We supply distribution boards for homes and small workshops, and buy in the protection for each circuit. We need our own single-pole miniature circuit breaker: a resettable switch, 63 A, curve B, that protects one live conductor.

1. Volume is 2 million a year. This is a cheap commodity product, so cost counts in every choice.
2. It takes one module, 17.5 to 18 mm wide. Its front is 45 mm high for the 46 mm cover window of DIN 43880, from 44 mm in front of the rail's front face to at least 60 mm.
3. Overall it stays within 90 mm from terminal to terminal and 85 mm front to back, with the handle in any position.
4. It snaps onto a 35 x 7.5 mm top-hat rail (IEC 60715), doesn't rattle there, and comes off with a screwdriver.
5. It works at 230 V AC, 50 Hz, and at 125 V DC, and loses at most 13 W at 63 A.
6. On overload it holds 1.13 times rated current and trips within an hour at 1.45 times. On a short circuit it trips at once, somewhere between 189 and 315 A AC.
7. It interrupts a fault of 3000 A and can be reset afterwards.
8. Each terminal takes copper wire up to 25 mm² or a comb pin of 4 x 1.5 mm, tightened to 2 N m with a PZ2 or flat driver.
9. It trips even if someone holds the handle at ON. If the contacts have welded, the handle must not reach OFF.
10. One finger throws the handle, with less than 20 N. A 1 mm sealing wire can lock it.
11. Breakers side by side can be coupled, so that they switch and trip together.
12. It is used indoors, with live parts out of a finger's reach (IP20). It is never opened or repaired.

**Design reasoning**

## What 63 A and 3000 A ask for

Three cases set the design. At 63 A the breaker must stay cool for years. At 1.45 times that it needs a slow release, and above 189 A a fast one. At 3000 A the arc must be stretched, split and vented inside a case 17.8 mm wide, which leaves 15 mm between the inner walls.

The DC duty is the harder one for the arc, because the current has no natural zero. The breaker has to raise more than 125 V itself.

## Choices that fix the layout

| Question | Taken | Alternative, and why it loses |
|---|---|---|
| Quenching the arc | nine steel plates, ten gaps | One open gap gives one arc of roughly 20 to 30 V, far below 125 V. Ten give at least 200 V. |
| Releases | bimetal and solenoid | A bimetal alone is slow: at 315 A it takes 2.8 W x 25 = 70 W into about 0.4 J/K, so 100 K takes more than half a second. |
| Turns of the coil | 3 | With this core and spring the plunger needs an estimated 660 ampere-turns, or 220 A. Two turns would need 330 A, above the band. Four would trip at 165 A, below it. |
| Handle to contact | through a latch that can let go | A rigid link would let a held handle keep the contacts closed. |
| Terminal | rising cage | A screw straight onto the wire cuts and spreads the strands. |

The terminals take the two ends. The plates lie at the back, the solenoid above them, and the levers in the nose under the handle. The bimetal stands upright by the load terminal. The case measures 80.6 mm over the hoods.

## Closing past dead centre

The handle swings 80° and pushes a wire link on a 5 mm crank. The link carries a latch. While the latch's tip rests on the trip lever's ledge, its tail drives the contact carrier.

The contacts stand 5.5 mm apart when open. After they touch, the carrier travels on and squeezes the contact spring. I allow 2 mm of the 3.5 mm overtravel for play and flexing, which leaves 1.5 mm. The spring has 7.5 N/mm and 2 mm of preload, and acts 9.3 mm from the blade's pin against 31 mm for the contact. Force on the tip: (2 + 0.45) x 7.5 x 9.3/31 = 5.5 N.

The opening spring adds about 15 N at 6 mm, so the drive pin carries (15 x 6 + 5.5 x 33)/13 = 21 N and the link about 30 N. The toggle stops 18° past dead centre, so these forces hold the handle at ON. Throwing it off takes (30 x 5 x sin 25° − 11)/10, or about 5 N.

A claw on the carrier lies over the link's leg. If the contacts weld, the handle pulls on them and stops short of OFF.

## Letting go with half a newton

The latch's tip presses on the ledge with about 10 N. The ledge is square to its radius, so this force passes through the lever's pivot and doesn't turn it. Only grease friction and a light spring resist: 10 x 0.1 x 6.6/17.4 + 2/17.4 = 0.5 N at the striker.

**Short circuit.** The core spring holds the plunger back with 0.165 N/mm x 3 mm = 0.5 N. The striker frees the latch after 2.3 mm and hits the moving contact after 3.3 mm, so it knocks the contact open without waiting for the springs.

**Overload.** The bimetal carries the current itself: 5.5 mm² and about 20 mm between its braids give 0.7 mΩ and 2.8 W. Its foot is welded to a tongue of the yoke. A calibration screw bends a narrow neck in the yoke and so tilts the bimetal. The bimetal starts 1.5° away from the lever, so the screw always adjusts in one direction. Flexible braids keep wiring forces out of this setting.

## Moving the arc

The arc starts at the silver tip and runs down a sloping steel runner and along the underside of the yoke, into the notched plates. The gaps are 1.1 to 1.2 mm. On weak DC the arc's own field is small, so a magnet beside the contacts pushes it, behind a ceramic liner. Gas leaves through vents at the load end.

A plain butt joint in a 1.9 mm wall would put live parts 1.9 mm from the outside. Tongues 5 mm deep lengthen that path to about 6 mm beside the arc, contacts and bimetal.

## Terminals and foot

At 2 N m an M5 screw pulls about 2/(0.2 x 0.005) = 2000 N. The cage's top is folded double, which gives 4 mm of thread, or five turns. A single layer would have half that. The cage opens 7.0 mm and closes to 0.7 mm, so it grips both stranded 25 mm² wire, at most 6.6 mm thick, and a 1.5 mm comb pin. Flexible wire of that section can measure 7.8 mm and has to be pressed flatter to go in.

With the cage right up, 4.3 mm of the entry would lie open beneath it, and a wire could slip in there, stay loose and overheat. So a steel apron, 0.8 mm thick, is welded under the cage and reaches the sill of the entry even then. A flap bent from the cage's own strip would take 3 mm of the 9 mm of floor that carry the 2000 N. The room for the apron takes about 0.35 of the 4 cm³ that the gas has at the load end, which the test at 3000 A must bear out.

The foot has a fixed hook and a sprung clip. The clip's wedge climbs under the rail's 1 mm lip with about 7 N and takes up the play.

## Materials and processes at 2 million a year

| Pieces | Material | Process | What it asks of the shape |
|---|---|---|---|
| Base, cover, handle, latch | PA6-GF30 V0 | injection moulding | even walls, 0.5° draft, openings on the parting |
| Trip lever, carrier, sleeve | PBT-GF30 V0 | injection moulding; carrier round two pins | holes along the pull |
| Rail clip | acetal | injection moulding | pockets open to the pull |
| Moving and fixed contact, load terminal | copper, silver or tin plated | stamping | one thickness each |
| Yoke, runner, plates, cages, aprons | steel DC01, plated | stamping; cages tapped, welded to their aprons and hardened | bend radii suited to the strip |
| Bimetal | bimetal strip | stamping | flat blank |
| Arc cheeks | vulcanised fibre | stamping | slots clear of the edge |
| Terminal screws | 23MnB4 | cold heading, hardening | short head, rolled thread |
| Core, plunger; striker | C10C; stainless 304 | cold heading | round, no undercuts |
| Coil; springs; link | copper; spring steel; stainless 301 | winding and bending | bends suited to the wire |
| Tip; magnet; liner | AgSnO2; SmCo; steatite | pressing and sintering | plain prisms |

Bought: six tubular rivets, five 2 mm pins, an M2.5 screw and nut, and braided copper cord for three braids.

## Building it into an open half

1. Lay the base flat. Put in magnet, liner, the line terminal with tip, runner, cage and screw, the arc stack and the calibration screw with its nut.
2. Press in three pivot pins. Fit trip spring and lever.
3. Join yoke, bimetal, braids, coil, solenoid, carrier and load terminal, with its cage and screw, outside the case, and drop them in as one unit.
4. Add opening spring, latch, handle spring, handle, link and rail clip.
5. Close the cover, whose coned sockets find the pins, and set the rivets.
6. Calibrate through the hole in the load end, lock the screw with lacquer, and test.

## Check against the brief

| Need | Verdict |
|---|---|
| 1 Cost | not costed; the processes suit the volume, but piece and assembly costs must be worked out before release |
| 2 Module and window | met: 17.8 mm wide (17.5 to 18 asked); front 45 mm high, clear from 43.6 to 62 mm (44 to 60 asked). Its corners have a radius of 2 mm and so start at 62 − 2 = 60 mm; with 3.5 mm they would start at 58.5 mm, too early |
| 3 Size | met: 80.6 mm long (limit 90); 74 mm deep at rest, 76 mm in mid-throw (limit 85) |
| 4 Rail | met by size: 35.4 mm recess, catch about 1.4 mm behind the lip; a screwdriver in the clip's eye draws it back up to 2.9 mm, and 17.3 − 15 = 2.3 mm frees it; grip to be tested |
| 5 Voltage, loss | about 7.5 W estimated, limit 13 W; to be tested. 125 V DC stays open: weak DC is not safe with the line terminal positive |
| 6 Trip limits | aimed at 1.3 times rated and 220 A AC; to be tested |
| 7 3000 A | to be tested |
| 8 Terminals | met by size for stranded wire (6.6 mm) and comb pin (4 x 1.5 mm): 7.0 mm opening, 8.6 mm wide entry; PZ2 recess and slot provided; torque and flexible 25 mm² wire to be tested, and the opening enlarged if that wire won't go in |
| 9 Held handle, welded contacts | provided by latch and claw; welded case to be tested |
| 10 Handle, seal | at most (30 x 5 + 11)/10 = 16 N before friction, to be tested; 1.4 mm sealing hole for the 1 mm wire, met |
| 11 Coupling | provided: tie-bar hole in the grip, trip slot in both sides; to be tested |
| 12 IP20 | to be tested with the finger |

Weak spots that stay open:

- **DC threshold.** The solenoid trips later on DC, at an estimated 310 to 390 A.
- **DC polarity.** The magnet helps only with the line terminal negative. The other way round it keeps a weak arc out of the plates, and the arc can burn on and start a fire. So for DC the front has a raised − at the line terminal's end and a + at the load terminal's, and the instructions rule out circuits whose current can reverse, such as a battery's. Weak DC must be tested as marked. The brief names no polarity, so the buyer must still be asked whether a polarised breaker will do. If not, magnet and chute must be changed to drive the arc into the plates either way round.
- **Bimetal drift.** The planned route has no stabilising bake. Drift of the setting must be tested, and the bake added if needed.
- **Coil.** It runs at 63/5.76 = 10.9 A/mm² and depends on its short length and the clamped wires for cooling. Its temperature at 63 A must be measured before release; if it is too hot for the sleeve, the coil needs a larger section.

design.py (build123d, millimetres) builds the pieces and their assembly, and ends with product, the parts list, where each made piece names the folder of its shop programs. Its other words: bodies: what moves as one, the first standing still; joins: how the copies of a body hold; joints: a tree, each at 0 in the pose drawn; stops: copies that meet at the end of a range; loops: pins that close a linkage; couples: gears, screws, belts and cables; followers: pushed along until they touch; springs: their two ends; order: each copy with the way it comes from, and how far; show: about six seconds of the product at work; stands: false if it is held, hung or bolted down; mounted: what a wall, door or bench holds; along: threaded on before the wire is fixed; slings: cloth or cord fast to two bodies; yearly: how many are made in a year; spec: the ratings, loads, sizes and flows of such a product; tools: tool points with their payload. Part 1 of 2:

FILE: design.py
from functools import cache
from math import asin, cos, degrees, radians, sin, tan

from build123d import *

# Outlines are (x, z) points, and rectangles (x0, z0, x1, z1). The shells part on y = 0.
ADD, CUT = Mode.ADD, Mode.SUBTRACT
X, Y, Z, LEFT, NEAR, DOWN = (1, 0, 0), (0, 1, 0), (0, 0, 1), (-1, 0, 0), (0, -1, 0), (0, 0, -1)
DRAFT = 0.5

# Case
SIDE, DEPTH = 8.9, 7.5  # outer face and inner floor of a shell
NOSE, TOP, NOSE_R = 22.5, 67, 2  # nose for the 46 mm cover window of DIN 43880
SHOULDER, END, KNEE, HEEL = 44.5, 38.8, (39.8, 16.5), (38, 9)
WALL, LAPPED_WALL, LAP, LAP_T, LAP_PLAY = 1.3, 1.9, 5, 0.9, 0.12
RAIL_FLOOR, RAIL_HALF, RAIL_SLOT, RAIL_HOOK = 5, 17.7, 1.15, 1.8  # foot for the 35 mm top-hat rail of IEC 60715
FLOOR, CEILING = RAIL_FLOOR + LAPPED_WALL, TOP - LAPPED_WALL
RIVETS = [(-19, 63.5), (19, 63.5), (-19.5, 11), (31, 10)]
SMALL_RIVETS = [(-24.7, 46), (24.7, 46)]
RIVET_SEAT, RIB_END, RIB_TOP = 6.6, 6.9, 48.6
PANEL = (-8.3, 7.5, 16.8, 60.5)
TRIP_SLOT = [(-15.9, 55), (-13.4, 55.7), (-10.8, 55.8)]

# Terminals, for wire to 25 mm2 or a pin comb
SCREW_X, SCREW_L, SCREW_PITCH = 32.2, 11.6, 0.8
PLATE_Z, PLATE_T, PLATE_W, CLAMP_W = 27.5, 1.5, 7, 8.2
EAR_X, WINDOW_HALF = 6.1, 2.2  # the plate ends in two ears, one on each side of the window in the hood
GROOVES, GROOVE = (-2.9, 0, 2.9), (0.6, 6, 0.2)  # coined across the plate; their edges bite into the wire
CAGE_T, CAGE_R, CAGE_L, CAGE_HALF, CAGE_H, CAGE_Z, CAGE_LIFT = 2, 1, 9, 5.5, 10.9, 19.5, 6.3
ENTRY_Z = CAGE_Z + CAGE_T / 2
APRON_T, APRON_HALF, APRON_ROOM = 0.8, 5, (35.2, 14)  # the room is the deep end of the pocket, from this x and z
POCKET = (27.5, 17.5, 37, SHOULDER - WALL)
CALIBRATE = (4.4, 38.7)  # y, z of the calibration screw

# Mechanism: pivots, and points of the levers from their own pivots
HANDLE_AT, MAIN_AT, TRIP_AT = (-8.2, 63.5), (15, 56), (-13, 51.2)
PIN, PIN_L, BLADE_PIN_L, BORE, BOSS = 2, 14, 6, 2.15, 4.1
SWING, DRUM_R, DRUM_HALF, CHEEK_R, GRIP_AT, GRIP_R, GRIP_HALF, LOCK_AT = 80, 6, 5.1, 7.4, 10, 2.5, 6.3, 5.3
CRANK, LINK_L, LINK_D, LINK_Y, LINK_LEGS = 5, 12.3, 1.6, -6.5, (6, 13)
GUIDE, PAST_CENTRE = -63, 18  # the toggle's line, and how far the handle passes it at ON
LATCH_LEAN, LATCH_TIP, LATCH_TAIL, TAIL_H, LATCH_T = 21, (-10.2, -0.5), 4.6, 2.6, 3.6
LEDGE_R, LEDGE_ANGLE, LEDGE_LAP = 6.6, -62, 0.7
BLADE_T, CARRIER_Y, LATCH_Y, TRIP_Y = 1.5, 0.95, -1.05, 0.95
CARRIER_SWING, BLADE_GIVE, TRIP_SWING, BIMETAL_BOW = 18.5, 11, 13.5, 3.1
BLADE_PIVOT, CONTACT_SEAT, OPENING_SEAT = (-5, -1.7), (-10, -11), (-1.7, 6)  # the blade's pivot lies beside the carrier's, so it wipes the tip

# Magnetic and thermal releases
# The plunger trips at 3.5 x 63 A, frees the latch after 2.3 and strikes the blade after 3.3. The bimetal frees it at 1.6 of bow (1.3 x 63 A).
AXIS_Y, AXIS_Z, STROKE = 1.9, 33.8, 4.2
YOKE_T, YOKE_R, YOKE_Z, YOKE_FRONT, YOKE_WALL_R = 1.2, 0.7, 26.6, 7.4, 5.3
CORE_X, CORE_R, CORE_L, COLLAR_R, COLLAR_T, CONE_L, SPRING_POCKET, PLUNGER_L, SLEEVE_R = -10.6, 2.5, 6, 3.5, 0.8, 1.8, 2.8, 11.5, 3.65
STRIKER_X, STRIKER_R, STRIKER_L = -12, 0.9, 34.8
COIL_R, COIL_W, COIL_T, COIL_PITCH, COIL_TURNS, COIL_LEAD, COIL_X = 4.65, 3.2, 1.8, 3.4, 3, 4.5, -7.8
BIMETAL_X, BIMETAL_T, BIMETAL_Y, FOOT_Z, BIMETAL_L = -19.6, 1, (-5.7, -0.2), 21, 38
ARM_X, ARM_Y, ARM_TOP = -21.1, (1.1, 7.2), 41  # the face of the yoke that the calibration screw bears on
BRAID_D, BRAID_T = 4, 1.8  # the cord, and its flattened ends

# Contacts and arc chute
TIP_AT, TIP_T, TIP_W = (23, 23.2), 1.2, 4
SLOPE, SLOPE_Z, SLOPE_L, RUNNER_T = 30, 18.5, 7, 0.8
SPLITTERS, SPLITTER_T, SPLITTER_PITCH, SPLITTER_AT, SPLITTER_L, SPLITTER_HALF = 9, 0.8, 1.9, (-11, 8.9), 21, 6.5
SPLITTER_TABS, CHEEK_T, CHEEK_L = (3, 14.5), 0.8, 17.8
MAGNET = [(16, 17.8), (23.5, 17.8, 0.5), (23.5, 24.8, 0.5), (14.5, 24.8, 0.5), (14.5, 19.3)]  # the cut corner lets it in one way only
MAGNET_T, LINER_Y, LINER_T = 2.5, 3.6, 1.2

# Rail clip: the sprung catch for the 35 mm top-hat rail
CLIP_Z, CLIP_TOP, CLIP_TRAVEL, CLIP_RIB, CLIP_AXIS, CLIP_EYE = 2.25, 4.85, 2.9, (-34.2, -33), 3.1, -37.6
CATCH_X, CATCH_LAND, CATCH_WEDGE = -15, 1, (1.1, 0.4)  # the spring drives the wedge under the rail's lip

# Coil springs: wire, outer diameter, active coils, free length, fitted length
CONTACT_SPRING, OPENING_SPRING = (0.7, 5, 4, 9, 7), (0.6, 4.4, 6, 11.9, 9.5)
CORE_SPRING, CLIP_SPRING = (0.2, 2.6, 7, 10, SPRING_POCKET + STROKE), (0.45, 3.2, 9, 12.2, 10)
# Torsion springs: wire, mean radius, y of the fixed end, its angle, degrees wound, fixed leg, moving leg, preload in degrees
HANDLE_SPRING, TRIP_SPRING = (0.45, 2.8, 4.7, 215, 2465, 8, 3.8, 110), (0.4, 2.4, 5, 90, 1195, 6, 7.5, 25)
COIL_GAP = 0.05


def polar(r, angle, start=(0, 0)):
    return start[0] + r * cos(radians(angle)), start[1] + r * sin(radians(angle))


CRANK_ANGLE = GUIDE - PAST_CENTRE + SWING
LINK_ANGLE = GUIDE - degrees(asin(CRANK / LINK_L * sin(radians(SWING - PAST_CENTRE))))
CRANK_AT = polar(CRANK, CRANK_ANGLE, HANDLE_AT)
EYE_AT = polar(LINK_L, LINK_ANGLE, CRANK_AT)
DRIVE_AT = polar(LATCH_TAIL, LATCH_LEAN, EYE_AT)
DRIVE = (DRIVE_AT[0] - MAIN_AT[0], DRIVE_AT[1] - MAIN_AT[1])
BLADE_AT = (MAIN_AT[0] + BLADE_PIVOT[0], MAIN_AT[1] + BLADE_PIVOT[1])


def xyz(point, y=0):
    return point[0], y, point[1]


def outline(*points):
    """A face through points; a third number rounds that corner."""
    with BuildSketch() as face:
        Polygon(*[p[:2] for p in points], align=None)
        for p in points:
            if len(p) == 3:
                fillet(face.vertices().sort_by_distance(p[:2])[0], p[2])
    return face.sketch


def rect(x0, z0, x1, z1):
    return outline((x0, z0), (x1, z0), (x1, z1), (x0, z1))


def disc(at, d):
    with BuildSketch() as face, Locations(at):
        Circle(d / 2)
    return face.sketch


def grown(face, by):
    with BuildSketch() as larger:
        add(face)
        offset(amount=by, kind=Kind.INTERSECTION)
    return larger.sketch


def pad(face, y0, y1, mode=ADD, angle=DRAFT):
    """Extrudes an outline from y0 to y1, narrowing by the mould's draft."""
    for f in face.faces():
        solid = Solid.extrude(Plane.XZ.offset(-y0) * f, (0, y1 - y0, 0))
        if angle:
            solid = solid.draft(solid.faces() - solid.faces().filter_by(Axis.Y), Plane((0, y0, 0), z_dir=(0, y1 - y0, 0)), angle)
        add(solid, mode=mode)


def strip(path, t, r, y0, y1):
    """Extrudes a strip that is bent along a centre line, with inner radius r."""
    with BuildSketch() as section:
        with BuildLine():
            FilletPolyline(*path, radius=r + t / 2)
        trace(line_width=t)
    pad(section.sketch, y0, y1, angle=0)


def turned(*profile):
    """A round piece about z, from (r, z) points."""
    with BuildPart() as piece:
        with BuildSketch(Plane.XZ):
            add(outline(*profile))
        revolve(axis=Axis.Z)
    return piece.part


def slot(start, end, width):
    with BuildSketch() as face:
        SlotCenterPoint((Vector(start) + Vector(end)) / 2, end, width)
    return face.sketch


def leg_points(spring, reach=None):
    """Tip of the fixed leg, start and end of the coils, and tip of the moving leg of a torsion spring."""
    _, r, _, angle, wound, fixed, moving, _ = spring
    start, end = polar(r, angle), polar(r, angle - wound)
    return polar(reach or fixed, angle + 90, start), start, end, polar(reach or moving, angle - wound - 90, end)


def leg_post(spring, moving, d, pivot=(0, 0)):
    """A round post behind a leg of a torsion spring, 1 from its tip."""
    x, z = leg_points(spring, spring[5 + moving] - 1)[-moving]
    return disc(polar((d + spring[0]) / 2, spring[3] - moving * spring[4], (x + pivot[0], z + pivot[1])), d)


@cache
def shell_outside():
    """The outer form of a shell, on the +y side."""
    lip = RAIL_FLOOR - RAIL_SLOT
    end = [(HEEL[0], 0, 1), (*HEEL, 3), (*KNEE, 3), (END, SHOULDER, 0.7), (NOSE, SHOULDER), (NOSE, TOP, NOSE_R)]
    foot = [(-23.3, 0, 1), (-21, lip), (-21, RAIL_FLOOR), (RAIL_HALF, RAIL_FLOOR), (RAIL_HALF, lip), (RAIL_HALF - RAIL_HOOK, lip - 0.2),
            (RAIL_HALF - RAIL_HOOK, 2.2), (16.9, 0, 0.8), (28.5, 0, 1), (30.7, 1.3, 1.5), (32.9, 0, 1)]
    with BuildPart() as shell:
        pad(outline(*foot, *end, *[(-p[0], *p[1:]) for p in end[::-1]]), 0, SIDE)
        fillet(shell.edges().group_by(Axis.Y)[-1], 0.45)
        pad(rect(-22, lip + 0.2, -RAIL_HALF, RAIL_FLOOR + 0.5), 0, 6.3)  # locates the rail's second lip
        for s in (-1, 1):
            pad(outline((s * 22, 44), (s * 27.3, 44), (s * 27.3, RIB_TOP, 1.6), (s * 22, RIB_TOP)), 0, RIB_END)  # rivet rib
            pad(outline((s * 38, PLATE_Z), (s * 40.3, PLATE_Z), (s * 40.3, 35.3, 0.4), (s * 38, 35.3)), 0, 6.2)  # hood over the wire entry
            add(Pos(s * SCREW_X, 0, SHOULDER) * turned((0, -0.5), (4.7, -0.5), (4.5, 1, 0.4), (0, 1)))  # screw well
            pad(rect(s * 18.8 - 0.3, TOP - 0.2, s * 18.8 + 0.3, TOP + 0.3), 0, 1.5)  # polarity for DC: a minus at the line end
        pad(rect(-20.3, TOP - 0.2, -17.3, TOP + 0.3), 0, 0.3)  # makes the mark at the load end a plus
        cheek = turned((0, DRUM_HALF + 0.2), (CHEEK_R, DRUM_HALF + 0.2), (CHEEK_R - 0.1, 6.6, 1), (5.4, 7.6, 4), (3.4, 8), (0, 8))
        add(Pos(xyz(HANDLE_AT)) * Rot(X=-90) * cheek)
        split(bisect_by=Plane.XZ, keep=Keep.BOTTOM)
        for at in RIVETS:
            pad(disc(at, 5.4), SIDE, RIVET_SEAT, CUT)
        pad(outline((PANEL[0], PANEL[1], 0.5), (PANEL[2], PANEL[1], 1.5), (*PANEL[2:], 1), (PANEL[0], PANEL[3], 1.5)), SIDE, SIDE - 0.15, CUT)
    return shell.part


@cache
def shell_inside():
    """What base and cover have in common."""  # rooms and ribs
    x0, z0, x1, z1 = POCKET
    ax, az = APRON_ROOM
    part, nose, plate_top, ears = x0 - WALL, NOSE - LAPPED_WALL, PLATE_Z + PLATE_T + 0.1, SCREW_X + EAR_X + 0.05
    chamber = outline((-36.7, FLOOR), (18.9, FLOOR), (25.1, 17.6), (24.6, 19.2), (24.6, 25), (part, 25), (part, plate_top), (21.2, plate_top),
                      (21.2, 30.3), (x0 - LAPPED_WALL, 30.3), (x0 - LAPPED_WALL, z1), (nose, z1), (nose, CEILING), (-nose, CEILING), (-nose, z1), (-part, z1),
                      (-part, 20.3), (-15.5, 20.3), (-15.5, 25.5), (-14.2, 25.5), (-14.2, 19), (-24, 19), (-part, z0 - WALL), (WALL - ax, z0 - WALL), (WALL - ax, az - WALL), (-37.3, az - WALL), (-36.7, 9.2))
    heel = outline((19.2, WALL), (28.2, WALL), (30.7, 2.7), (33.2, WALL), (36.7, WALL), (36.7, 9.2), (37.3, az - WALL), (32.5, az - WALL), (32.5, z0 - WALL), (27, z0 - WALL), (19.2, 3.6))
    with BuildSketch() as rooms:
        add([chamber, heel])
        with Locations(RIVETS):
            Circle(3.5, mode=CUT)
        add(rect(-21.5, 6, -17.5, 9), mode=CUT)
    with BuildPart() as shell:
        add(shell_outside())
        pad(rooms.sketch, 0, DEPTH, CUT)
        for s in (-1, 1):
            pad(outline((s * x0, z0), (s * ax, z0), (s * ax, az), (s * x1, az), (s * x1, z1), (s * x0, z1)), 0, DEPTH, CUT)  # pocket for cage and apron
            for x in (SCREW_X - 3, SCREW_X + 2):
                pad(rect(s * x, z0 - 0.3, s * (x + 1), z1 + 0.3), DEPTH, CAGE_HALF + CAGE_T / 2 + 0.2)  # cage guides
            pad(rect(s * 36, ENTRY_Z, s * 41, PLATE_Z + 0.1), 0, 4.3, CUT)  # wire entry
            with BuildPart(mode=CUT):  # its funnel
                pad(outline((s * 37.8, ENTRY_Z), (s * 40.8, 15), (s * 40.8, PLATE_Z + 0.1), (s * 37.8, PLATE_Z + 0.1)), 0, 7)
                extrude(outline((s * 37.8, -1), (s * 41, -1), (s * 41, 6.9), (s * 37.8, 4.3)), SHOULDER, dir=(0, 0, 1), mode=Mode.INTERSECT)
            pad(rect(s * 25, PLATE_Z - 0.1, s * 28, plate_top), 0, PLATE_W / 2 + 0.1, CUT)  # the plate is seated at both ends
            pad(rect(s * x1, PLATE_Z - 1.4, s * ears, PLATE_Z), 5.5, 3)
            pad(rect(s * 36, PLATE_Z - 0.1, s * (ears + 0.05), plate_top), 0, CLAMP_W / 2 + 0.1, CUT)
            pad(rect(s * 36, 27, s * 41, 32), 0, WINDOW_HALF, CUT)  # T-shaped window in the hood
            pad(rect(s * 36, 31.6, s * 41, 33.7), 0, 3.6, CUT)
            with Locations((s * SCREW_X, 0, SHOULDER)):
                Cylinder(3.3, 4, mode=CUT)  # narrower than the screw's head, which it traps
        for z in (8.2, 11):
            pad(rect(-40, z, -36, z + 1.6), 0, 5.5, CUT)  # vents
        pad(rect(-39, 2.1, -20.95, RAIL_FLOOR), 0, 6.3, CUT)  # groove for the clip
        pad(rect(-39, -1, -17, RAIL_FLOOR), 0, 4.3, CUT)
        pad(outline((CLIP_EYE + 0.6, CLIP_TOP), (-39, CLIP_TOP), (-38.1, 8)), 0, 2.8, CUT)  # lets a screwdriver reach its eye
        pad(rect(CLIP_RIB[0], CLIP_Z + 0.15, CLIP_RIB[1], RAIL_FLOOR + 0.5), 6.4, 0)
        x, z = HANDLE_AT
        pad(outline(*[(x + s * a, z + b) for s in (1, -1) for a, b in [(6.3, 1), (6.3, 2.2), (5.7, 3.1), (6.9, 4.5)][::s]]), 0, DRUM_HALF + 0.2, CUT)  # its ends stop the handle
        for box, y in [((-12.2, 6.5, -11.15, 25.9), 5.8), ((6.95, 6.5, 8, 25.9), 6.7), ((-11.5, 6.5, 7.5, 7.75), 6),  # hold the arc stack
                       ((-8.2, 26.1, -7.1, 28), 6), ((-8.2, 27.3, 5, 28.4), 6), ((8.1, 26.1, 9.2, 29.3), 3.5),  # hold the yoke
                       ((11, 25.9, 19.5, 27), BLADE_T / 2 + 0.2),  # keeps the blade on the tip
                       ((x - BOSS / 2, z, x + BOSS / 2, CEILING + 0.3), DRUM_HALF + 0.2),
                       ((2.6, 58.7, 5.4, CEILING + 0.3), 0)]:  # seat of the opening spring
            pad(rect(*box), DEPTH, y)
        add(OPENING_AT * turned((0, 0), (2.35, 0), (2.35, 2), (0, 2)), mode=CUT)
        pad(disc(HANDLE_AT, BOSS), DEPTH, DRUM_HALF + 0.2)
        pad(disc(polar(LOCK_AT, 90, HANDLE_AT), 1.4), 0, SIDE, CUT, 0)  # for a sealing wire
        for points, d in ((RIVETS, 3.1), (SMALL_RIVETS, 2.1)):
            for at in points:
                pad(disc(at, d), 0, SIDE, CUT, 0)
        with BuildSketch(mode=Mode.PRIVATE) as window:  # for the trip pin of a second pole
            with BuildLine(mode=Mode.PRIVATE):
                arc = ThreePointArc(*TRIP_SLOT)
            SlotArc(arc, 1.9)
        pad(window.sketch, DEPTH, SIDE, CUT, 0)
    return shell.part


def rivet_sleeve(at):
    return disc(at, 3.1 + 2 * LAP_T) - disc(at, 3.1)


def laps():
    """Tongues of the base that lie in the cover, for creepage, and how deep."""
    nose, part, plate_top = NOSE - LAPPED_WALL, POCKET[0] - LAPPED_WALL, PLATE_Z + PLATE_T + 0.1
    tongues = [outline((-17.2, FLOOR - LAP_T), (19.4, FLOOR - LAP_T), (24.4, 14.6), (23.6, 15), (18.9, FLOOR), (-17.2, FLOOR)),  # under the whole arc runner
               rect(-0.5, CEILING, 16, CEILING + LAP_T) + rect(2.6, 58.7, 3.8, CEILING + LAP_T),  # over the opening spring, and its seat
               rect(21.2, plate_top, part + LAP_T, 30.3) + rect(part, plate_top, part + LAP_T, POCKET[3]),  # between the striker and the line terminal
               rect(nose, 44, nose + LAP_T, 59), rivet_sleeve(RIVETS[1])]
    return [(tongue, LAP) for tongue in tongues] + [(disc(at, 3.7) - disc(at, 2.1), 2.5) for at in SMALL_RIVETS]


def bimetal_lap():
    """The cover's tongue in the base: it runs beside the bimetal and on round the rivet above it."""
    nose = NOSE - LAPPED_WALL
    return rect(-nose, 44, -nose - LAP_T, 62.5) + rivet_sleeve(RIVETS[0])


def make_base():
    y, z = CALIBRATE
    back, front = CORE_X - 0.1, SLEEVE_X + SLEEVE_L + 1.1
    with BuildPart() as base:
        add(shell_inside())
        pad(disc(MAIN_AT, BOSS), DEPTH, 4)
        pad(disc(TRIP_AT, 5.4), DEPTH, 5.5)  # keeps the trip spring on its arbor
        for at in (HANDLE_AT, MAIN_AT, TRIP_AT):
            pad(disc(at, PIN - 0.02), 0, PIN_L / 2, CUT, 0)  # the pins are pressed in, and stand while the springs are fitted
        for lap, depth in laps():
            pad(lap, 0, -depth)
        pad(grown(bimetal_lap(), LAP_PLAY), 0, LAP + 0.2, CUT)
        pad(rect(13.3, 16.6, 25.2, 26) + rect(13.3, 6.5, 14.4, 17), DEPTH, LINER_Y + LINER_T + 0.05)  # carries the liner
        pad(grown(outline(*[p[:2] for p in MAGNET]), 0.12), LINER_Y, DEPTH - 0.1, CUT)
        for box, top in [((front, AXIS_Z - 2.5, front + 1.1, AXIS_Z + 2.5), 3.2), ((back - 1.1, 29.5, back, 38), 3.2),  # sleeve and core lie between these
                         ((back - 1.1, 29.1, SLEEVE_X, AXIS_Z - COLLAR_R - 0.1), 1), ((back - 0.5, 32.8, SLEEVE_X, 34.8), AXIS_Y + COLLAR_R + 0.1),  # cradle of the core
                         ((TRIP_AT[0] + 0.7, AXIS_Z + COLLAR_R + 0.1, SLEEVE_X, 38.7), 1)]:  # its top also stops the trip lever
            pad(rect(*box), DEPTH, top)
        pad(leg_post(HANDLE_SPRING, False, 2, HANDLE_AT), DEPTH, 4)
        pad(leg_post(TRIP_SPRING, False, 1.6, TRIP_AT), DEPTH, 4)
        guide = polar(-0.3, GUIDE, EYE_AT), polar(CRANK + LINK_L + 0.3, GUIDE, HANDLE_AT)
        pad(slot(*guide, 3.9), DEPTH, 4.1)
        pad(slot(*guide, LINK_D + 0.2), 4.1, DEPTH - 0.1, CUT)  # guides the link's long leg
        pad(disc(polar(4.95, LATCH_LEAN + 108, DRIVE_AT), 2.3), DEPTH, -2.5)  # holds the latch's tail down, so that its tip rises to reset
        pad(rect(-26.5, z - 3.7, -22.9, POCKET[3] + 0.3), DEPTH, 0)
        pad(rect(-26.2, z - 2.65, -23.9, z + 2.65), 0, 7.35, CUT)  # nut pocket
        for x in (-40, -28, -26):  # the calibration screw, and the way to it
            pad(rect(x, z - 1.45, x + 4.5, z + 1.45), 0, y, CUT)
            with Locations((x + 2.25, y, z)):
                Cylinder(1.4, 4.4, rotation=(0, 90, 0), mode=CUT)
    return base.part


def make_cover():
    z = CALIBRATE[1]
    socket = turned((0, -1), (1.6, -1), (1.6, 0), (PIN / 2 + 0.05, 0.6), (0, 0.6))  # its cone finds the pin
    with BuildPart() as cover:
        add(shell_inside())
        pad(disc(MAIN_AT, BOSS), DEPTH, 3.1)
        pad(disc(TRIP_AT, BOSS), DEPTH, 0.2 - TRIP_Y)
        for at, y in ((HANDLE_AT, DRUM_HALF + 0.2), (MAIN_AT, 3.1), (TRIP_AT, 0.2 - TRIP_Y)):
            add(along_y(at, y) * socket, mode=CUT)
            pad(disc(at, PIN + 0.1), y + 0.6, PIN_L / 2 + 0.3, CUT, 0)
        pad(rect(12.2, 49.8, 13.4, 52.4), DEPTH, BLADE_T / 2 + 0.2)  # keeps the blade on its pin
        pad(rect(14, 6.5, 15.1, 9), DEPTH, PLATE_W / 2 + 0.1)  # beside the runner
        pad(rect(4.8, 27.4, 10.3, 40.3) - rect(5.9, 27, 9.2, 39.2), DEPTH, 2.5)  # keeps the contact braid off the yoke
        pad(rect(-14, 28.3, -5, 29.4), DEPTH, 3.9)  # and the bimetal braid
        for x, top in ((COIL_X, AXIS_Z), (LEAD_X, AXIS_Z + COIL_LEAD)):  # bear on the braids' ends, which keeps the coil from turning
            pad(rect(x - 0.6, top - BRAID_D - 1, x + 0.6, top - 0.5), DEPTH, BRAID_T - LEAD_Y + 0.05)
        for lap, depth in laps():
            pad(grown(lap, LAP_PLAY), 0, depth + 0.2, CUT)
        pad(bimetal_lap(), 0, -LAP)
        pad(rect(-26.5, z - 0.65, -24, z + 0.65), DEPTH, 0)
        pad(rect(-26.05, z - 0.55, -24.1, z + 0.55), 0, -1.4)  # keeps the nut in its pocket
        mirror(about=Plane.XZ, mode=Mode.REPLACE)
    return cover.part


def make_handle():
    lean = 90 + SWING / 2
    with BuildSketch() as lever:  # drawn upright
        Circle(DRUM_R)
        add(outline((-2.35, 4), (2.35, 4), (2.35, 7), (2, GRIP_AT), (-2, GRIP_AT), (-2.35, 7)))
        with PolarLocations(LOCK_AT + 0.6, 2, 90 - SWING / 2, SWING, endpoint=True):
            SlotOverall(2.8, 1.6, mode=CUT)  # grooves for the sealing wire
    with BuildSketch() as grip:
        with Locations((0, GRIP_AT)):
            Circle(GRIP_R)
            with PolarLocations(GRIP_R + 0.15, 7, 24, 132, endpoint=True):
                Circle(0.4, mode=CUT)
        add(rect(-2.3, 7, 2.3, GRIP_AT - 0.6))
        Circle(CHEEK_R + 0.3, mode=CUT)
    with BuildSketch() as hollow:
        Circle(4.2)
        Circle(2.1, mode=CUT)
        add(disc(polar(CRANK, CRANK_ANGLE), 4), mode=CUT)
        add(rect(-5, 1.5, 5, 5).rotate(Axis.Z, SWING / 2), mode=CUT)
    _, _, root, tip = leg_points(HANDLE_SPRING)
    with BuildPart() as handle:
        for s in (-1, 1):
            pad(grip.sketch.rotate(Axis.Z, SWING / 2), 0, s * GRIP_HALF)
        ends = turned((0, -GRIP_HALF), (2.3, -GRIP_HALF), (4.2, -4.4), (4.2, 4.4), (2.3, GRIP_HALF), (0, GRIP_HALF))
        add(Pos(xyz(polar(GRIP_AT - 0.6, lean))) * Rot(X=90) * ends, mode=Mode.INTERSECT)
        for s in (-1, 1):
            pad(lever.sketch.rotate(Axis.Z, SWING / 2), 0, s * DRUM_HALF)
            pad(disc(polar(5.7, lean), 2.4), s * DRUM_HALF, s * 0.5, CUT)
        pad(disc(polar(CRANK, CRANK_ANGLE), 3.8), 0, -DRUM_HALF)  # the crank's lug
        pad(hollow.sketch, -DRUM_HALF, -0.3, CUT)
        with BuildSketch(mode=Mode.PRIVATE) as nest:  # for the spring and its moving leg
            Circle(3.4)
            add(rect(tip[0] - 0.4, tip[1] - HANDLE_SPRING[0] / 2 - 0.02, root[0], tip[1] + 0.9))
            Circle(2.1, mode=CUT)
        pad(nest.sketch, DRUM_HALF, 0.9, CUT)
        pad(outline(polar(3, 235), polar(9, 250), polar(12, 305), polar(9, 5), polar(3, 5), polar(3, 330), polar(3, 280)), DRUM_HALF, 4.2, CUT)  # the fixed leg sweeps here
        pad(disc(polar(CRANK, CRANK_ANGLE), LINK_D + 0.15), -DRUM_HALF, -0.3, CUT, 0)
        pad(disc((0, 0), BORE), -SIDE, SIDE, CUT, 0)
        pad(disc(polar(GRIP_AT, lean), 1.4), -SIDE, SIDE, CUT, 0)  # for the tie bar of several poles
    return handle.part


def make_link():  # hard-drawn wire
    with BuildPart() as link:
        with BuildLine() as path:
            FilletPolyline((0, LINK_LEGS[0]), (0, 0), (LINK_L, 0), (LINK_L, LINK_LEGS[1]), radius=LINK_D)
        with BuildSketch(Plane.XZ.offset(-LINK_LEGS[0])):
            Circle(LINK_D / 2)
        sweep(path=path.line)
    return link.part


def make_latch():
    # It rocks on the link's leg: while its tip lies on the greased ledge, its tail drives the carrier's pin.
    top = PIN / 2 + TAIL_H
    with BuildSketch() as side:
        Circle(2.2)
        add(outline((*LATCH_TIP, 0.15), (-8.7, -0.1), (0, -2.2), (2.4, -0.6), (2.4, PIN / 2, 0.5), (7.2, PIN / 2, 0.6), (7.2, top, 0.6), (0, top, 5), (LATCH_TIP[0] - 0.1, 0.9, 0.5)))
    with BuildPart() as latch:
        for s in (-1, 1):
            pad(side.sketch, 0, s * LATCH_T / 2)
        pad(disc((0, 0), 3.6), -LATCH_T / 2, -3.8)
        pad(rect(-11, -1, -8, 2), LATCH_T / 2, 0.5, CUT)  # the fallen tip clears the coil
        pad(disc((0, 0), LINK_D + 0.15), -4, 2, CUT, 0)
    return latch.part


def make_trip_lever():
    # The ledge is square to its radius, so the latch's load does not turn the lever; below it is the ramp for resetting.
    ledge, socket = polar(LEDGE_R, LEDGE_ANGLE), (-1.3, 4.4)
    hook = outline(polar(-2, LEDGE_ANGLE + 90, ledge), (0.7, -9.4, 0.5), (4.5, -8.6, 0.6), polar(LEDGE_LAP, LEDGE_ANGLE + 90, ledge))
    finger = outline((-5.1, 5.8, 0.5), (-2, 3.8), (-1.3, 6), (-5.1, 7.3, 0.5))  # the bimetal pushes here
    with BuildSketch() as side:
        add([disc((0, 0), 4.6), disc(socket, 3.6), hook, finger])
        add(outline((-1.1, -18.8, 0.5), (0.7, -18.8, 0.5), (0.7, -10.5), (3, -6.2), (1.6, -3, 2), (1.3, 0), (0.3, 4.4), (-2.4, 4.4), (-1.6, 0), (-1.6, -9)))
    with BuildPart() as lever:
        pad(side.sketch, 0, 2)
        pad(hook, 0, -3.4)
        pad(finger + disc(socket, 3.6), 0, -3.4)
        pad(disc((0, 0), 3.8), 2, 4.35)  # arbor of the spring
        pad(leg_post(TRIP_SPRING, True, 1.5), 2, 3.5)
        pad(disc((0, 0), BORE), -4, 6, CUT, 0)
        pad(disc(socket, 1.6), -4, 3, CUT, 0)  # for the trip pin of a second pole
    return lever.part


def make_carrier():
    (cx, cz), (ox, oz) = CONTACT_SEAT, OPENING_SEAT
    stop = outline((0.3, -12.3), (1.5, -12.3), (2.1, -10.3), (0.3, -10.3))
    seats = [rect(cx - 2, cz - 2.4, cx, cz + 2.6), rect(ox, 3.8, 0.5, 8.3), stop]  # two springs, and the blade
    # The claw lies over the link's leg: if the contacts stick, the handle pulls at them and cannot reach OFF.
    claw = outline((-11.5, -0.7), (-18.2, -0.7, 0.5), (-18.2, -2, 0.3), (-16, -1.85, 0.5), polar(2, 215, DRIVE))
    with BuildSketch() as side:
        add([disc((0, 0), 6.4), disc(DRIVE, 4.2), claw, *seats])
        add(outline(polar(2.1, 105, DRIVE), polar(2.1, 205, DRIVE), (cx - 2, -8.5), (cx - 2, cz + 1), (cx, cz + 1), (cx, -6.5, 1), (-1.2, -3.5, 1),
                    (0.3, -10.3), (2.1, -10.3), (3, -5), (3, 0), (0.5, 5), (ox, 5), (-2.4, 2)))
    with BuildPart() as carrier:
        pad(side.sketch, 0, 2.9)
        pad(disc((0, 0), 4.4), 0, -3.9)
        pad(disc(DRIVE, 4), 2.9, 4.35)
        for seat in seats:
            pad(seat, 0, -2.9)
        for x, z in ((cx + 0.4, cz), (ox - 0.4, oz)):  # spigots, short enough to snap the springs over
            with Locations((x, -CARRIER_Y, z)):
                Box(1.2, 2.2, 2.1)
        pad(disc((0, 0), BORE), -4, 5, CUT, 0)
        for at in (DRIVE, BLADE_PIVOT):
            pad(disc(at, PIN), -1, 5, CUT, 0)  # moulded round both pins
    return carrier.part


def make_moving_contact():
    z = CONTACT_SEAT[1]
    with BuildSketch() as side:
        add([disc(BLADE_PIVOT, 5.6), disc((-1.2, -33), 5)])
        add(outline(polar(2.6, 10, BLADE_PIVOT), polar(2.6, 220, BLADE_PIVOT), (-3, -7.7), (-3, z + 1.2), (-4.7, z + 1.2, 0.6), (-4.7, z - 1.2, 0.6), (-3, z - 1.2), (-3, -14, 5),
                    (-3.9, -22, 5), (-4.3, -33, 2), (-5.2, -35.5, 0.8), (-3.8, -37, 0.8), (-0.3, -34.5), (0.3, -28, 5), (0.6, -22, 5), (0.3, -14, 5), (0.3, -6.5, 3)))
        add(disc(BLADE_PIVOT, PIN + 0.1), mode=CUT)
    with BuildPart() as blade:
        pad(side.sketch, -BLADE_T / 2, BLADE_T / 2, angle=0)
    return blade.part


# Centre lines of the bent strips. The terminal plates lie about the screw's axis at their underside, and the cage about it at the middle of its floor's thickness; the others in the product's x and z.
MID = PLATE_T / 2
KINK = (TIP_AT[0] + MID - SCREW_X, SLOPE_Z - PLATE_Z)
FIXED_PATH = [(0, MID), (KINK[0], MID), KINK, polar(SLOPE_L, -90 - SLOPE, KINK)]
RUNNER_TOP = polar(1.5, -90 - SLOPE, polar(MID + RUNNER_T / 2, -SLOPE, (TIP_AT[0] + MID, SLOPE_Z)))
RUNNER_Z = FLOOR + RUNNER_T / 2
RUNNER_PATH = [RUNNER_TOP, (RUNNER_TOP[0] - (RUNNER_TOP[1] - RUNNER_Z) * tan(radians(SLOPE)), RUNNER_Z), (SPLITTER_AT[0], RUNNER_Z)]
TAIL_X, TAIL_Y = -22, 1.3  # the load terminal's inner end, which takes its braid
TONGUE_X, FORK_X = BIMETAL_X + BIMETAL_T + YOKE_T / 2, -16
YOKE_LEGS = [  # path from the floor, and from y to y: the wall for the sleeve, the tongue for the bimetal, and the arm for the calibration screw
    ([(0, YOKE_Z), (YOKE_FRONT, YOKE_Z), (YOKE_FRONT, AXIS_Z)], AXIS_Y - YOKE_WALL_R, AXIS_Y + YOKE_WALL_R),
    ([(FORK_X, YOKE_Z), (TONGUE_X, YOKE_Z), (TONGUE_X, FOOT_Z)], *BIMETAL_Y),
    ([(FORK_X, YOKE_Z), (ARM_X + YOKE_T / 2, YOKE_Z), (ARM_X + YOKE_T / 2, ARM_TOP)], *ARM_Y)]
NECK = (-13.5, 2.2, -11.5, 5.2)  # half as strong as the arm: the screw bends it, and so tilts arm, tongue and bimetal as one
YOKE_FLOOR = [(-7, -7.3, 5.5, 7.3), (NECK[2], -5.7, -7, 5.7), NECK, (FORK_X, BIMETAL_Y[0], NECK[0], ARM_Y[1])]
YOKE_HOLE = 2 * SLEEVE_R - 0.06
SET_BACK = 1.5  # degrees that the bimetal leans from the trip lever until it is calibrated, so that the screw can set every one
CAGE_TOP = CAGE_H + CAGE_T + 0.05
CAGE_PATH = [(3.7, CAGE_H), (-CAGE_HALF, CAGE_H), (-CAGE_HALF, 0), (CAGE_HALF, 0), (CAGE_HALF, CAGE_TOP), (-4.5, CAGE_TOP)]


def clamp_face():
    """The part of a terminal plate that lies in the cage, with its ears toward +x."""
    half = [(POCKET[0] - SCREW_X + 0.1, CLAMP_W / 2), (EAR_X, CLAMP_W / 2, 0.5), (EAR_X, WINDOW_HALF + 0.1, 0.5), (CAGE_L / 2, WINDOW_HALF + 0.1, 0.5)]
    return outline(*[(p[0], -p[1], *p[2:]) for p in half], *half[::-1])


def load_face():
    inside = SCREW_X - POCKET[0] + WALL
    return clamp_face().rotate(Axis.Z, 180) + outline((0, -PLATE_W / 2), (SCREW_X + TAIL_X, -PLATE_W / 2, 0.7), (SCREW_X + TAIL_X, TAIL_Y, 0.7),
                                                      (inside, TAIL_Y, 0.5), (inside, PLATE_W / 2, 0.5), (0, PLATE_W / 2))


def coin_grooves():
    with Locations([(x, 0, GROOVE[2] / 2) for x in GROOVES]):
        Box(*GROOVE, mode=CUT)


def make_fixed_contact():
    with BuildPart() as plate:
        strip(FIXED_PATH, PLATE_T, PLATE_T, -PLATE_W / 2, PLATE_W / 2)
        extrude(clamp_face(), PLATE_T, dir=(0, 0, 1))
        coin_grooves()
    return plate.part


def make_load_terminal():  # only a braid joins it to the bimetal, so wiring leaves the calibration alone
    with BuildPart() as plate:
        extrude(load_face(), PLATE_T, dir=(0, 0, 1))
        coin_grooves()
    return plate.part


def make_arc_runner():
    with BuildPart() as runner:
        strip(RUNNER_PATH, RUNNER_T, RUNNER_T, -PLATE_W / 2, PLATE_W / 2)
    return runner.part


def make_yoke():  # its floor is also the upper arc runner, and leads the arc's current past coil and bimetal
    with BuildPart() as yoke:
        with BuildSketch(Plane.XY.offset(YOKE_Z)):
            add([rect(*box) for box in YOKE_FLOOR])
        extrude(amount=YOKE_T / 2, both=True)
        for path, y0, y1 in YOKE_LEGS:
            strip(path, YOKE_T, YOKE_R, y0, y1)
        with Locations(along_x(YOKE_FRONT)):
            Cylinder(YOKE_WALL_R, YOKE_T)
            Cylinder(YOKE_HOLE / 2, YOKE_T, mode=CUT)
    return yoke.part


def make_cage():
    with BuildPart() as cage:
        strip(CAGE_PATH, CAGE_T, CAGE_R, -CAGE_L / 2, CAGE_L / 2)
        with Locations((0, 0, CAGE_H)):
            Cylinder(2.5, 4 * CAGE_T, mode=CUT)  # M5 through both layers, as high as a nut
    return cage.part


def make_apron():  # welded under the cage's floor; with the cage right up, it still reaches the sill of the wire entry
    x, z = (CAGE_L - APRON_T) / 2, -(CAGE_T + APRON_T) / 2
    with BuildPart() as apron:
        strip([(0, z), (x, z), (x, CAGE_T / 2 - CAGE_LIFT)], APRON_T, APRON_T, -APRON_HALF, APRON_HALF)
    return apron.part


SCREW_HEAD = [(3.7, 0, 0.2), (3.7, 2.3, 0.4), (2.2, 2.85, 4), (1.6, 2.9), (0.7, 0.1), (0, -0.1)]  # with the cone of its recess, for a PZ2 driver
CROSS, TICKS, RECESS_Z, SLOT = (4.7, 1.1), (5.6, 0.45), 0.3, (1.2, 1.5)  # the ticks are as deep as the cross


def recess():
    with BuildSketch() as face:
        for turn in (0, 90):
            Rectangle(*CROSS, rotation=turn)
            Rectangle(*TICKS, rotation=turn + 45)
    return face.sketch


def make_terminal_screw():
    with BuildPart() as screw:
        add(turned((0, -SCREW_L), (2, -SCREW_L), (2.5, 0.5 - SCREW_L), (2.5, 0), *SCREW_HEAD))
        extrude(Pos(Z=RECESS_Z) * recess(), 3, mode=CUT)
        with Locations((0, 0, SLOT[1] + 1)):
            Box(8, SLOT[0], 2, mode=CUT)
    return screw.part


def make_bimetal():  # a grade with a copper interlayer, 0.2 ohm mm2/m; it bows toward the trip lever
    y0, y1 = BIMETAL_Y
    end = y1 - 3  # its narrow end keeps away from the slot in the cover
    with BuildPart() as bimetal:
        extrude(outline((y0, 0, 0.6), (y1, 0, 0.6), (y1, BIMETAL_L, 0.6), (end, BIMETAL_L, 0.6), (end, 31, 2), (y0, 28, 2)), BIMETAL_T, dir=(0, 0, 1))
    return bimetal.part


def make_contact_tip():  # pressed with a backing of fine silver, which the braze wets
    with BuildPart() as tip:
        with BuildSketch():
            RectangleRounded(TIP_W, TIP_W, 0.4)
        extrude(amount=TIP_T)
    return tip.part


def make_splitter_plate():
    half = [(0, SPLITTER_HALF, 0.5), *[(x + a, SPLITTER_HALF + b) for x in SPLITTER_TABS for a, b in ((-1, 0), (-1, 0.9), (1, 0.9), (1, 0))],
            (SPLITTER_L, SPLITTER_HALF, 0.8), (SPLITTER_L, 4, 0.8), (16, 1, 2), (12, 0.8, 0.7)]
    with BuildPart() as plate:
        extrude(outline(*[(p[0], -p[1], *p[2:]) for p in half], *half[::-1]), SPLITTER_T, dir=(0, 0, 1))
    return plate.part


def make_arc_cheek():
    with BuildPart() as cheek:
        with BuildSketch():
            add(rect(0, FLOOR + RUNNER_T + 0.1 - SPLITTER_AT[1], CHEEK_L, YOKE_Z - YOKE_T / 2 - 0.05 - SPLITTER_AT[1]))
            with Locations([(x, SPLITTER_T / 2 + i * SPLITTER_PITCH) for x in SPLITTER_TABS for i in range(SPLITTERS)]):
                Rectangle(1.96, SPLITTER_T, mode=CUT)
        extrude(amount=CHEEK_T)
    return cheek.part


def make_magnet():  # magnetised with its north pole toward the arc, which it drives into the plates when the line terminal is negative
    with BuildPart() as magnet:
        pad(outline(*MAGNET), 0, MAGNET_T, angle=0)
    return magnet.part


def make_liner():
    with BuildPart() as liner:
        pad(outline((10.2, 7.05, 0.5), (18.75, 7.05, 0.5), (24.4, 16.8, 1), (24.4, 25.75, 0.5), (10.2, 25.75, 0.5)), 0, LINER_T, angle=0)
    return liner.part


# The solenoid's round pieces lie along z, from the end that faces the trip lever. The sleeve insulates them all from the yoke.
CONE_Z = CORE_L - CONE_L  # coned poles pull harder across a long gap
FIXED_CORE = [(1.05, 0), (COLLAR_R, 0), (COLLAR_R, COLLAR_T), (2.75, COLLAR_T), (2.75, 3), (CORE_R, 3.6), (CORE_R, CORE_L), (2.25, CORE_L), (1.4, CONE_Z),
              (1.4, CONE_Z - SPRING_POCKET), (1.05, CONE_Z - SPRING_POCKET)]
PLUNGER = [(STRIKER_R - 0.02, 0), (1.35, 0), (2.2, CONE_L), (CORE_R, CONE_L), (CORE_R, PLUNGER_L - 0.3), (CORE_R - 0.3, PLUNGER_L), (STRIKER_R - 0.02, PLUNGER_L)]
STRIKER = [(0, 0), (0.6, 0), (STRIKER_R, 0.5), (STRIKER_R, STRIKER_L), (2.05, STRIKER_L), (2.05, STRIKER_L + 1, 0.3), (0, STRIKER_L + 1)]
PLUNGER_X, SLEEVE_X = CORE_X + CONE_Z + STROKE, CORE_X + COLLAR_T
SLEEVE_L, FLANGE_Z = PLUNGER_X + PLUNGER_L - SLEEVE_X, YOKE_FRONT + YOKE_T / 2 - SLEEVE_X


def make_fixed_core():
    return turned(*FIXED_CORE)


def make_plunger():
    return turned(*PLUNGER)


def make_striker():
    return turned(*STRIKER)


def make_sleeve():
    return turned((2.73, 0), (3.51, 0), (SLEEVE_R, FLANGE_Z - 1.6), (SLEEVE_R, FLANGE_Z), (4.2, FLANGE_Z), (4.15, SLEEVE_L + 1), (1.15, SLEEVE_L + 1), (1.15, SLEEVE_L),
                  (2.58, SLEEVE_L), (2.73, 2.4))


def make_coil():
    with BuildPart() as coil:
        with BuildLine() as path:
            turns = Helix(COIL_PITCH, COIL_PITCH * COIL_TURNS, COIL_R, lefthand=True)
        with BuildSketch(Plane(turns @ 0, x_dir=X, z_dir=NEAR)):
            Rectangle(COIL_T, COIL_W)
        sweep(path=path.line, is_frenet=True)
        for end, way in ((0, Y), (1, NEAR)):
            extrude(coil.faces().filter_by(GeomType.PLANE).sort_by_distance(turns @ end)[0], COIL_LEAD, dir=way)
    return coil.part


def torsion_spring(spring):
    wire, r, y, angle, wound, fixed, moving, _ = spring
    pitch = wire + COIL_GAP
    with BuildPart() as piece:
        with BuildLine() as path:
            turns = Helix(pitch, pitch * wound / 360, r, lefthand=True)
        with BuildSketch(Plane(turns @ 0, z_dir=(0, -1, 0))):
            Circle(wire / 2)
        sweep(path=path.line, is_frenet=True)
        for end, leg in ((0, -fixed), (1, moving)):
            extrude(piece.faces().filter_by(GeomType.PLANE).sort_by_distance(turns @ end)[0], leg, dir=polar(1, -90 - end * wound))
    return piece.part


def make_handle_spring():
    return torsion_spring(HANDLE_SPRING)


def make_trip_spring():
    return torsion_spring(TRIP_SPRING)


def coil_spring(wire, outer, coils, free, fitted):
    return turned((outer / 2 - wire, 0), (outer / 2, 0), (outer / 2, fitted), (outer / 2 - wire, fitted))


def make_contact_spring():
    return coil_spring(*CONTACT_SPRING)


def make_opening_spring():
    return coil_spring(*OPENING_SPRING)


def make_core_spring():
    return coil_spring(*CORE_SPRING)


def make_clip_spring():
    return coil_spring(*CLIP_SPRING)


LEAD_X, LEAD_Y = COIL_X + COIL_PITCH * COIL_TURNS, AXIS_Y - COIL_R - COIL_T / 2


def braid(first, last, reach, via):
    """Stranded copper, flattened at both ends for lap welds. An end: where it leaves the work, its way, the work's normal, and the cord's height over the work."""
    planes = [Plane(at, x_dir=normal, z_dir=way) for at, way, normal, _ in (first, last)]
    start, end = [plane.from_local_coords((height, 0, 0)) for plane, height in zip(planes, (first[3], last[3]))]
    with BuildPart() as piece:
        with BuildLine() as path:
            Bezier(start, start + planes[0].z_dir * reach[0], via, end + planes[1].z_dir * reach[1], end)
        with BuildSketch(Plane(start, z_dir=first[1])):
            Circle(BRAID_D / 2)
        sweep(path=path.line)
        with Locations(*[plane.location for plane in planes]):
            Box(BRAID_T, BRAID_D - 0.2, BRAID_D, align=(Align.MIN, Align.CENTER, Align.MAX))
    return piece.part


def make_contact_braid():
    return braid(((LEAD_X, LEAD_Y, AXIS_Z + COIL_LEAD + 1.4), Z, NEAR, 1.2), ((13.5, -BLADE_T / 2, 36), Z, NEAR, 2.1), (6.5, 8.5), (9, -7.3, 46.5))


def make_bimetal_braid():
    return braid(((COIL_X - COIL_W / 2 - 1, LEAD_Y, AXIS_Z - 2.1), LEFT, NEAR, 1.3), ((BIMETAL_X + BIMETAL_T, -3.7, 44.5), DOWN, X, 2.2), (3.5, 2.5), (-13.5, -5.6, 36))


def make_terminal_braid():
    return braid(((TAIL_X - 2, TAIL_Y + 0.2, PLATE_Z + PLATE_T), Y, Z, 0.9), ((BIMETAL_X, BIMETAL_Y[1], FOOT_Z + 2), Y, LEFT, 2.1), (3.4, 5), (-24.3, 6.8, 25.5))


def make_rail_clip():
    lip, (run, rise) = RAIL_FLOOR - RAIL_SLOT, CATCH_WEDGE
    land, root = CATCH_X - CATCH_LAND, CATCH_X - CATCH_LAND - run
    side = outline((-35.5, 0.4), (-17.9, 0.4), (CATCH_X, lip - 0.6), (CATCH_X, lip), (land, lip), (root, lip + rise), (root, CLIP_TOP), (-35.5, CLIP_TOP))
    with BuildPart() as clip:
        pad(side, -4.1, 4.1, angle=0)
        pad(side & rect(-22, CLIP_Z, CATCH_X, lip), -6.1, 6.1, angle=0)  # the catch is as wide as the wings
        with BuildSketch(Plane.XY.offset(CLIP_Z)):
            add(rect(-37.1, -6.1, -21.4, 6.1))  # wings
            add(outline((-36.5, -3.5), (-36.5, 3.5), (CLIP_EYE - 1.7, 3.5, 1.2), (CLIP_EYE - 1.7, -3.5, 1.2)))
        extrude(amount=CLIP_TOP - CLIP_Z)
        with BuildSketch(Plane.XY.offset(CLIP_TOP)), Locations((CLIP_EYE, 0)):
            SlotOverall(4.6, 1.2, rotation=90)  # eye for a screwdriver
        extrude(amount=-CLIP_TOP, mode=CUT)
        pad(rect(CLIP_RIB[0], CLIP_Z, CLIP_RIB[1] + CLIP_TRAVEL, RAIL_FLOOR), -7, 7, CUT, 0)  # its ends stop on the case's rib
        extrude(Pos(Z=CLIP_TOP) * rect(CLIP_RIB[1] - 0.3, -1.8, CLIP_RIB[1] + CLIP_SPRING[4], 1.8), 3.5, dir=(0, 0, -1), taper=DRAFT, mode=CUT)
        extrude(Pos(Z=0.4) * rect(-21.8, -2.8, -19, 2.8), 2.9, dir=(0, 0, 1), mode=CUT)
    return clip.part


def rivet(d, wall, head, half):
    end = [(d / 2, half), (head / 2, half), (head / 2, half + wall, wall * 0.6), (d / 2 - wall, half + wall, wall * 1.2)]
    return turned(*end, *[(p[0], -p[1], *p[2:]) for p in end[::-1]])


def make_case_rivet():
    return rivet(3, 0.5, 4.5, RIVET_SEAT)


def make_shoulder_rivet():
    return rivet(2, 0.3, 3, RIB_END)


def dowel(length):
    return turned((0, 0), (0.8, 0), (PIN / 2, 0.2), (PIN / 2, length - 0.2), (0.8, length), (0, length))


def make_pivot_pin():
    return dowel(PIN_L)


def make_drive_pin():
    return dowel(PIN_L)


def make_blade_pin():
    return dowel(BLADE_PIN_L)


def make_calibration_screw():
    with BuildPart() as screw:
        add(turned((0, -6), (0.95, -6), (1.25, -5.7), (1.25, 0), (0, 0)))
        with BuildSketch():
            RegularPolygon(0.65, 6, major_radius=False)
        extrude(amount=-2, mode=CUT)
    return screw.part


def make_calibration_nut():
    with BuildPart() as nut:
        with BuildSketch():
            RegularPolygon(2.5, 6, major_radius=False, rotation=30)
            Circle(1.25, mode=CUT)
        extrude(amount=2)
    return nut.part


def along_x(x, y=AXIS_Y, z=AXIS_Z):
    return Location((x, y, z), (0, 90, 0))


def along_y(at, y):
    return Location(xyz(at, y), (-90, 0, 0))


def on_pivot(spring, pivot):
    return Pos(xyz(pivot, spring[2])) * Rot(X=90) * Rot(Z=spring[3])


def leg_tip(spring, pivot, moving):
    x, z = leg_points(spring)[-moving]
    return [x + pivot[0], spring[2] - moving * (spring[0] + COIL_GAP) * spring[4] / 360, z + pivot[1]]

OPENING_AT = along_x(MAIN_AT[0] + OPENING_SEAT[0] - OPENING_SPRING[4], 0, MAIN_AT[1] + OPENING_SEAT[1])
CONTACT_AT = along_x(MAIN_AT[0] + CONTACT_SEAT[0], 0, MAIN_AT[1] + CONTACT_SEAT[1])
CORE_SPRING_AT, CLIP_SPRING_AT = along_x(CORE_X + CONE_Z - SPRING_POCKET), along_x(CLIP_RIB[1], 0, CLIP_AXIS)
DRIVE_PIN_AT, BLADE_PIN_AT = along_y(DRIVE_AT, -PIN_L / 2), along_y(BLADE_AT, -1.6)

if __name__ == "__main__":
    cage, apron, screw, splitter, cheek, pin = make_cage(), make_apron(), make_terminal_screw(), make_splitter_plate(), make_arc_cheek(), make_pivot_pin()
    case_rivet, shoulder_rivet = make_case_rivet(), make_shoulder_rivet()
    assembly = Compound(children=[
        Location() * make_base(),  # Base-1
        Location() * make_cover(),  # Cover-1
        *[along_y(at, 0) * case_rivet for at in RIVETS],  # Case rivet
        *[along_y(at, 0) * shoulder_rivet for at in SMALL_RIVETS],  # Shoulder rivet
        *[along_y(at, -PIN_L / 2) * pin for at in (HANDLE_AT, MAIN_AT, TRIP_AT)],  # Pivot pin
        Location(xyz(HANDLE_AT)) * make_handle(),  # Handle-1
        on_pivot(HANDLE_SPRING, HANDLE_AT) * make_handle_spring(),  # Handle spring-1
        Location(xyz(CRANK_AT, LINK_Y), (0, -LINK_ANGLE, 0)) * make_link(),  # Link-1
        Location(xyz(EYE_AT, LATCH_Y), (0, -LATCH_LEAN, 0)) * make_latch(),  # Latch-1
        DRIVE_PIN_AT * make_drive_pin(),  # Drive pin-1
        BLADE_PIN_AT * make_blade_pin(),  # Blade pin-1
        Location(xyz(MAIN_AT, CARRIER_Y)) * make_carrier(),  # Carrier-1
        OPENING_AT * make_opening_spring(),  # Opening spring-1
        Location(xyz(MAIN_AT)) * make_moving_contact(),  # Moving contact-1
        CONTACT_AT * make_contact_spring(),  # Contact spring-1
        Location(xyz(TRIP_AT, TRIP_Y)) * make_trip_lever(),  # Trip lever-1
        on_pivot(TRIP_SPRING, TRIP_AT) * make_trip_spring(),  # Trip spring-1
        Location((SCREW_X, 0, PLATE_Z)) * make_fixed_contact(),  # Fixed contact-1
        along_x(TIP_AT[0] - TIP_T, 0, TIP_AT[1]) * make_contact_tip(),  # Contact tip-1
        Location() * make_arc_runner(),  # Arc runner-1
        Location((-SCREW_X, 0, PLATE_Z)) * make_load_terminal(),  # Load terminal-1
        *[Location((s * SCREW_X, 0, CAGE_Z), (0, 0, 90)) * cage for s in (-1, 1)],  # Cage
        *[Location((s * SCREW_X, 0, CAGE_Z), (0, 0, 90 - 90 * s)) * apron for s in (-1, 1)],  # Apron
        *[Location((s * SCREW_X, 0, PLATE_Z + PLATE_T + SCREW_L), (0, 0, 90)) * screw for s in (-1, 1)],  # Terminal screw
        Plane.YZ.offset(BIMETAL_X).location * Pos(0, FOOT_Z) * make_bimetal(),  # Bimetal-1
        Location((ARM_X - 6, *CALIBRATE), (0, -90, 0)) * make_calibration_screw(),  # Calibration screw-1
        along_x(-26.15, *CALIBRATE) * make_calibration_nut(),  # Calibration nut-1
        Location() * make_yoke(),  # Yoke-1
        along_x(COIL_X) * Rot(Z=-90) * make_coil(),  # Coil-1
        along_x(SLEEVE_X) * make_sleeve(),  # Sleeve-1
        along_x(CORE_X) * make_fixed_core(),  # Fixed core-1
        along_x(PLUNGER_X) * make_plunger(),  # Plunger-1
        along_x(STRIKER_X) * make_striker(),  # Striker-1
        CORE_SPRING_AT * make_core_spring(),  # Core spring-1
        Location() * make_contact_braid(),  # Contact braid-1
        Location() * make_bimetal_braid(),  # Bimetal braid-1
        Location() * make_terminal_braid(),  # Terminal braid-1
        *[Location((SPLITTER_AT[0], 0, SPLITTER_AT[1] + i * SPLITTER_PITCH)) * splitter for i in range(SPLITTERS)],  # Splitter plate
        *[Location(xyz(SPLITTER_AT, y), (90, 0, 0)) * cheek for y in (SPLITTER_HALF + CHEEK_T, -SPLITTER_HALF)],  # Arc cheek
        Location((0, DEPTH - 0.1 - MAGNET_T, 0)) * make_magnet(),  # Magnet-1
        Location((0, LINER_Y, 0)) * make_liner(),  # Liner-1
        Location() * make_rail_clip(),  # Rail clip-1
        CLIP_SPRING_AT * make_clip_spring(),  # Clip spring-1
    ])

CASE, LEVER, COPPER, STEEL, WIRE = "PA6-GF30 V0", "PBT-GF30 V0", "copper ETP", "steel DC01", "spring steel"
GREY, ZINC, HEADED = "#b7c0c9 plastic", "zinc steel", "cold-heading steel C10C"
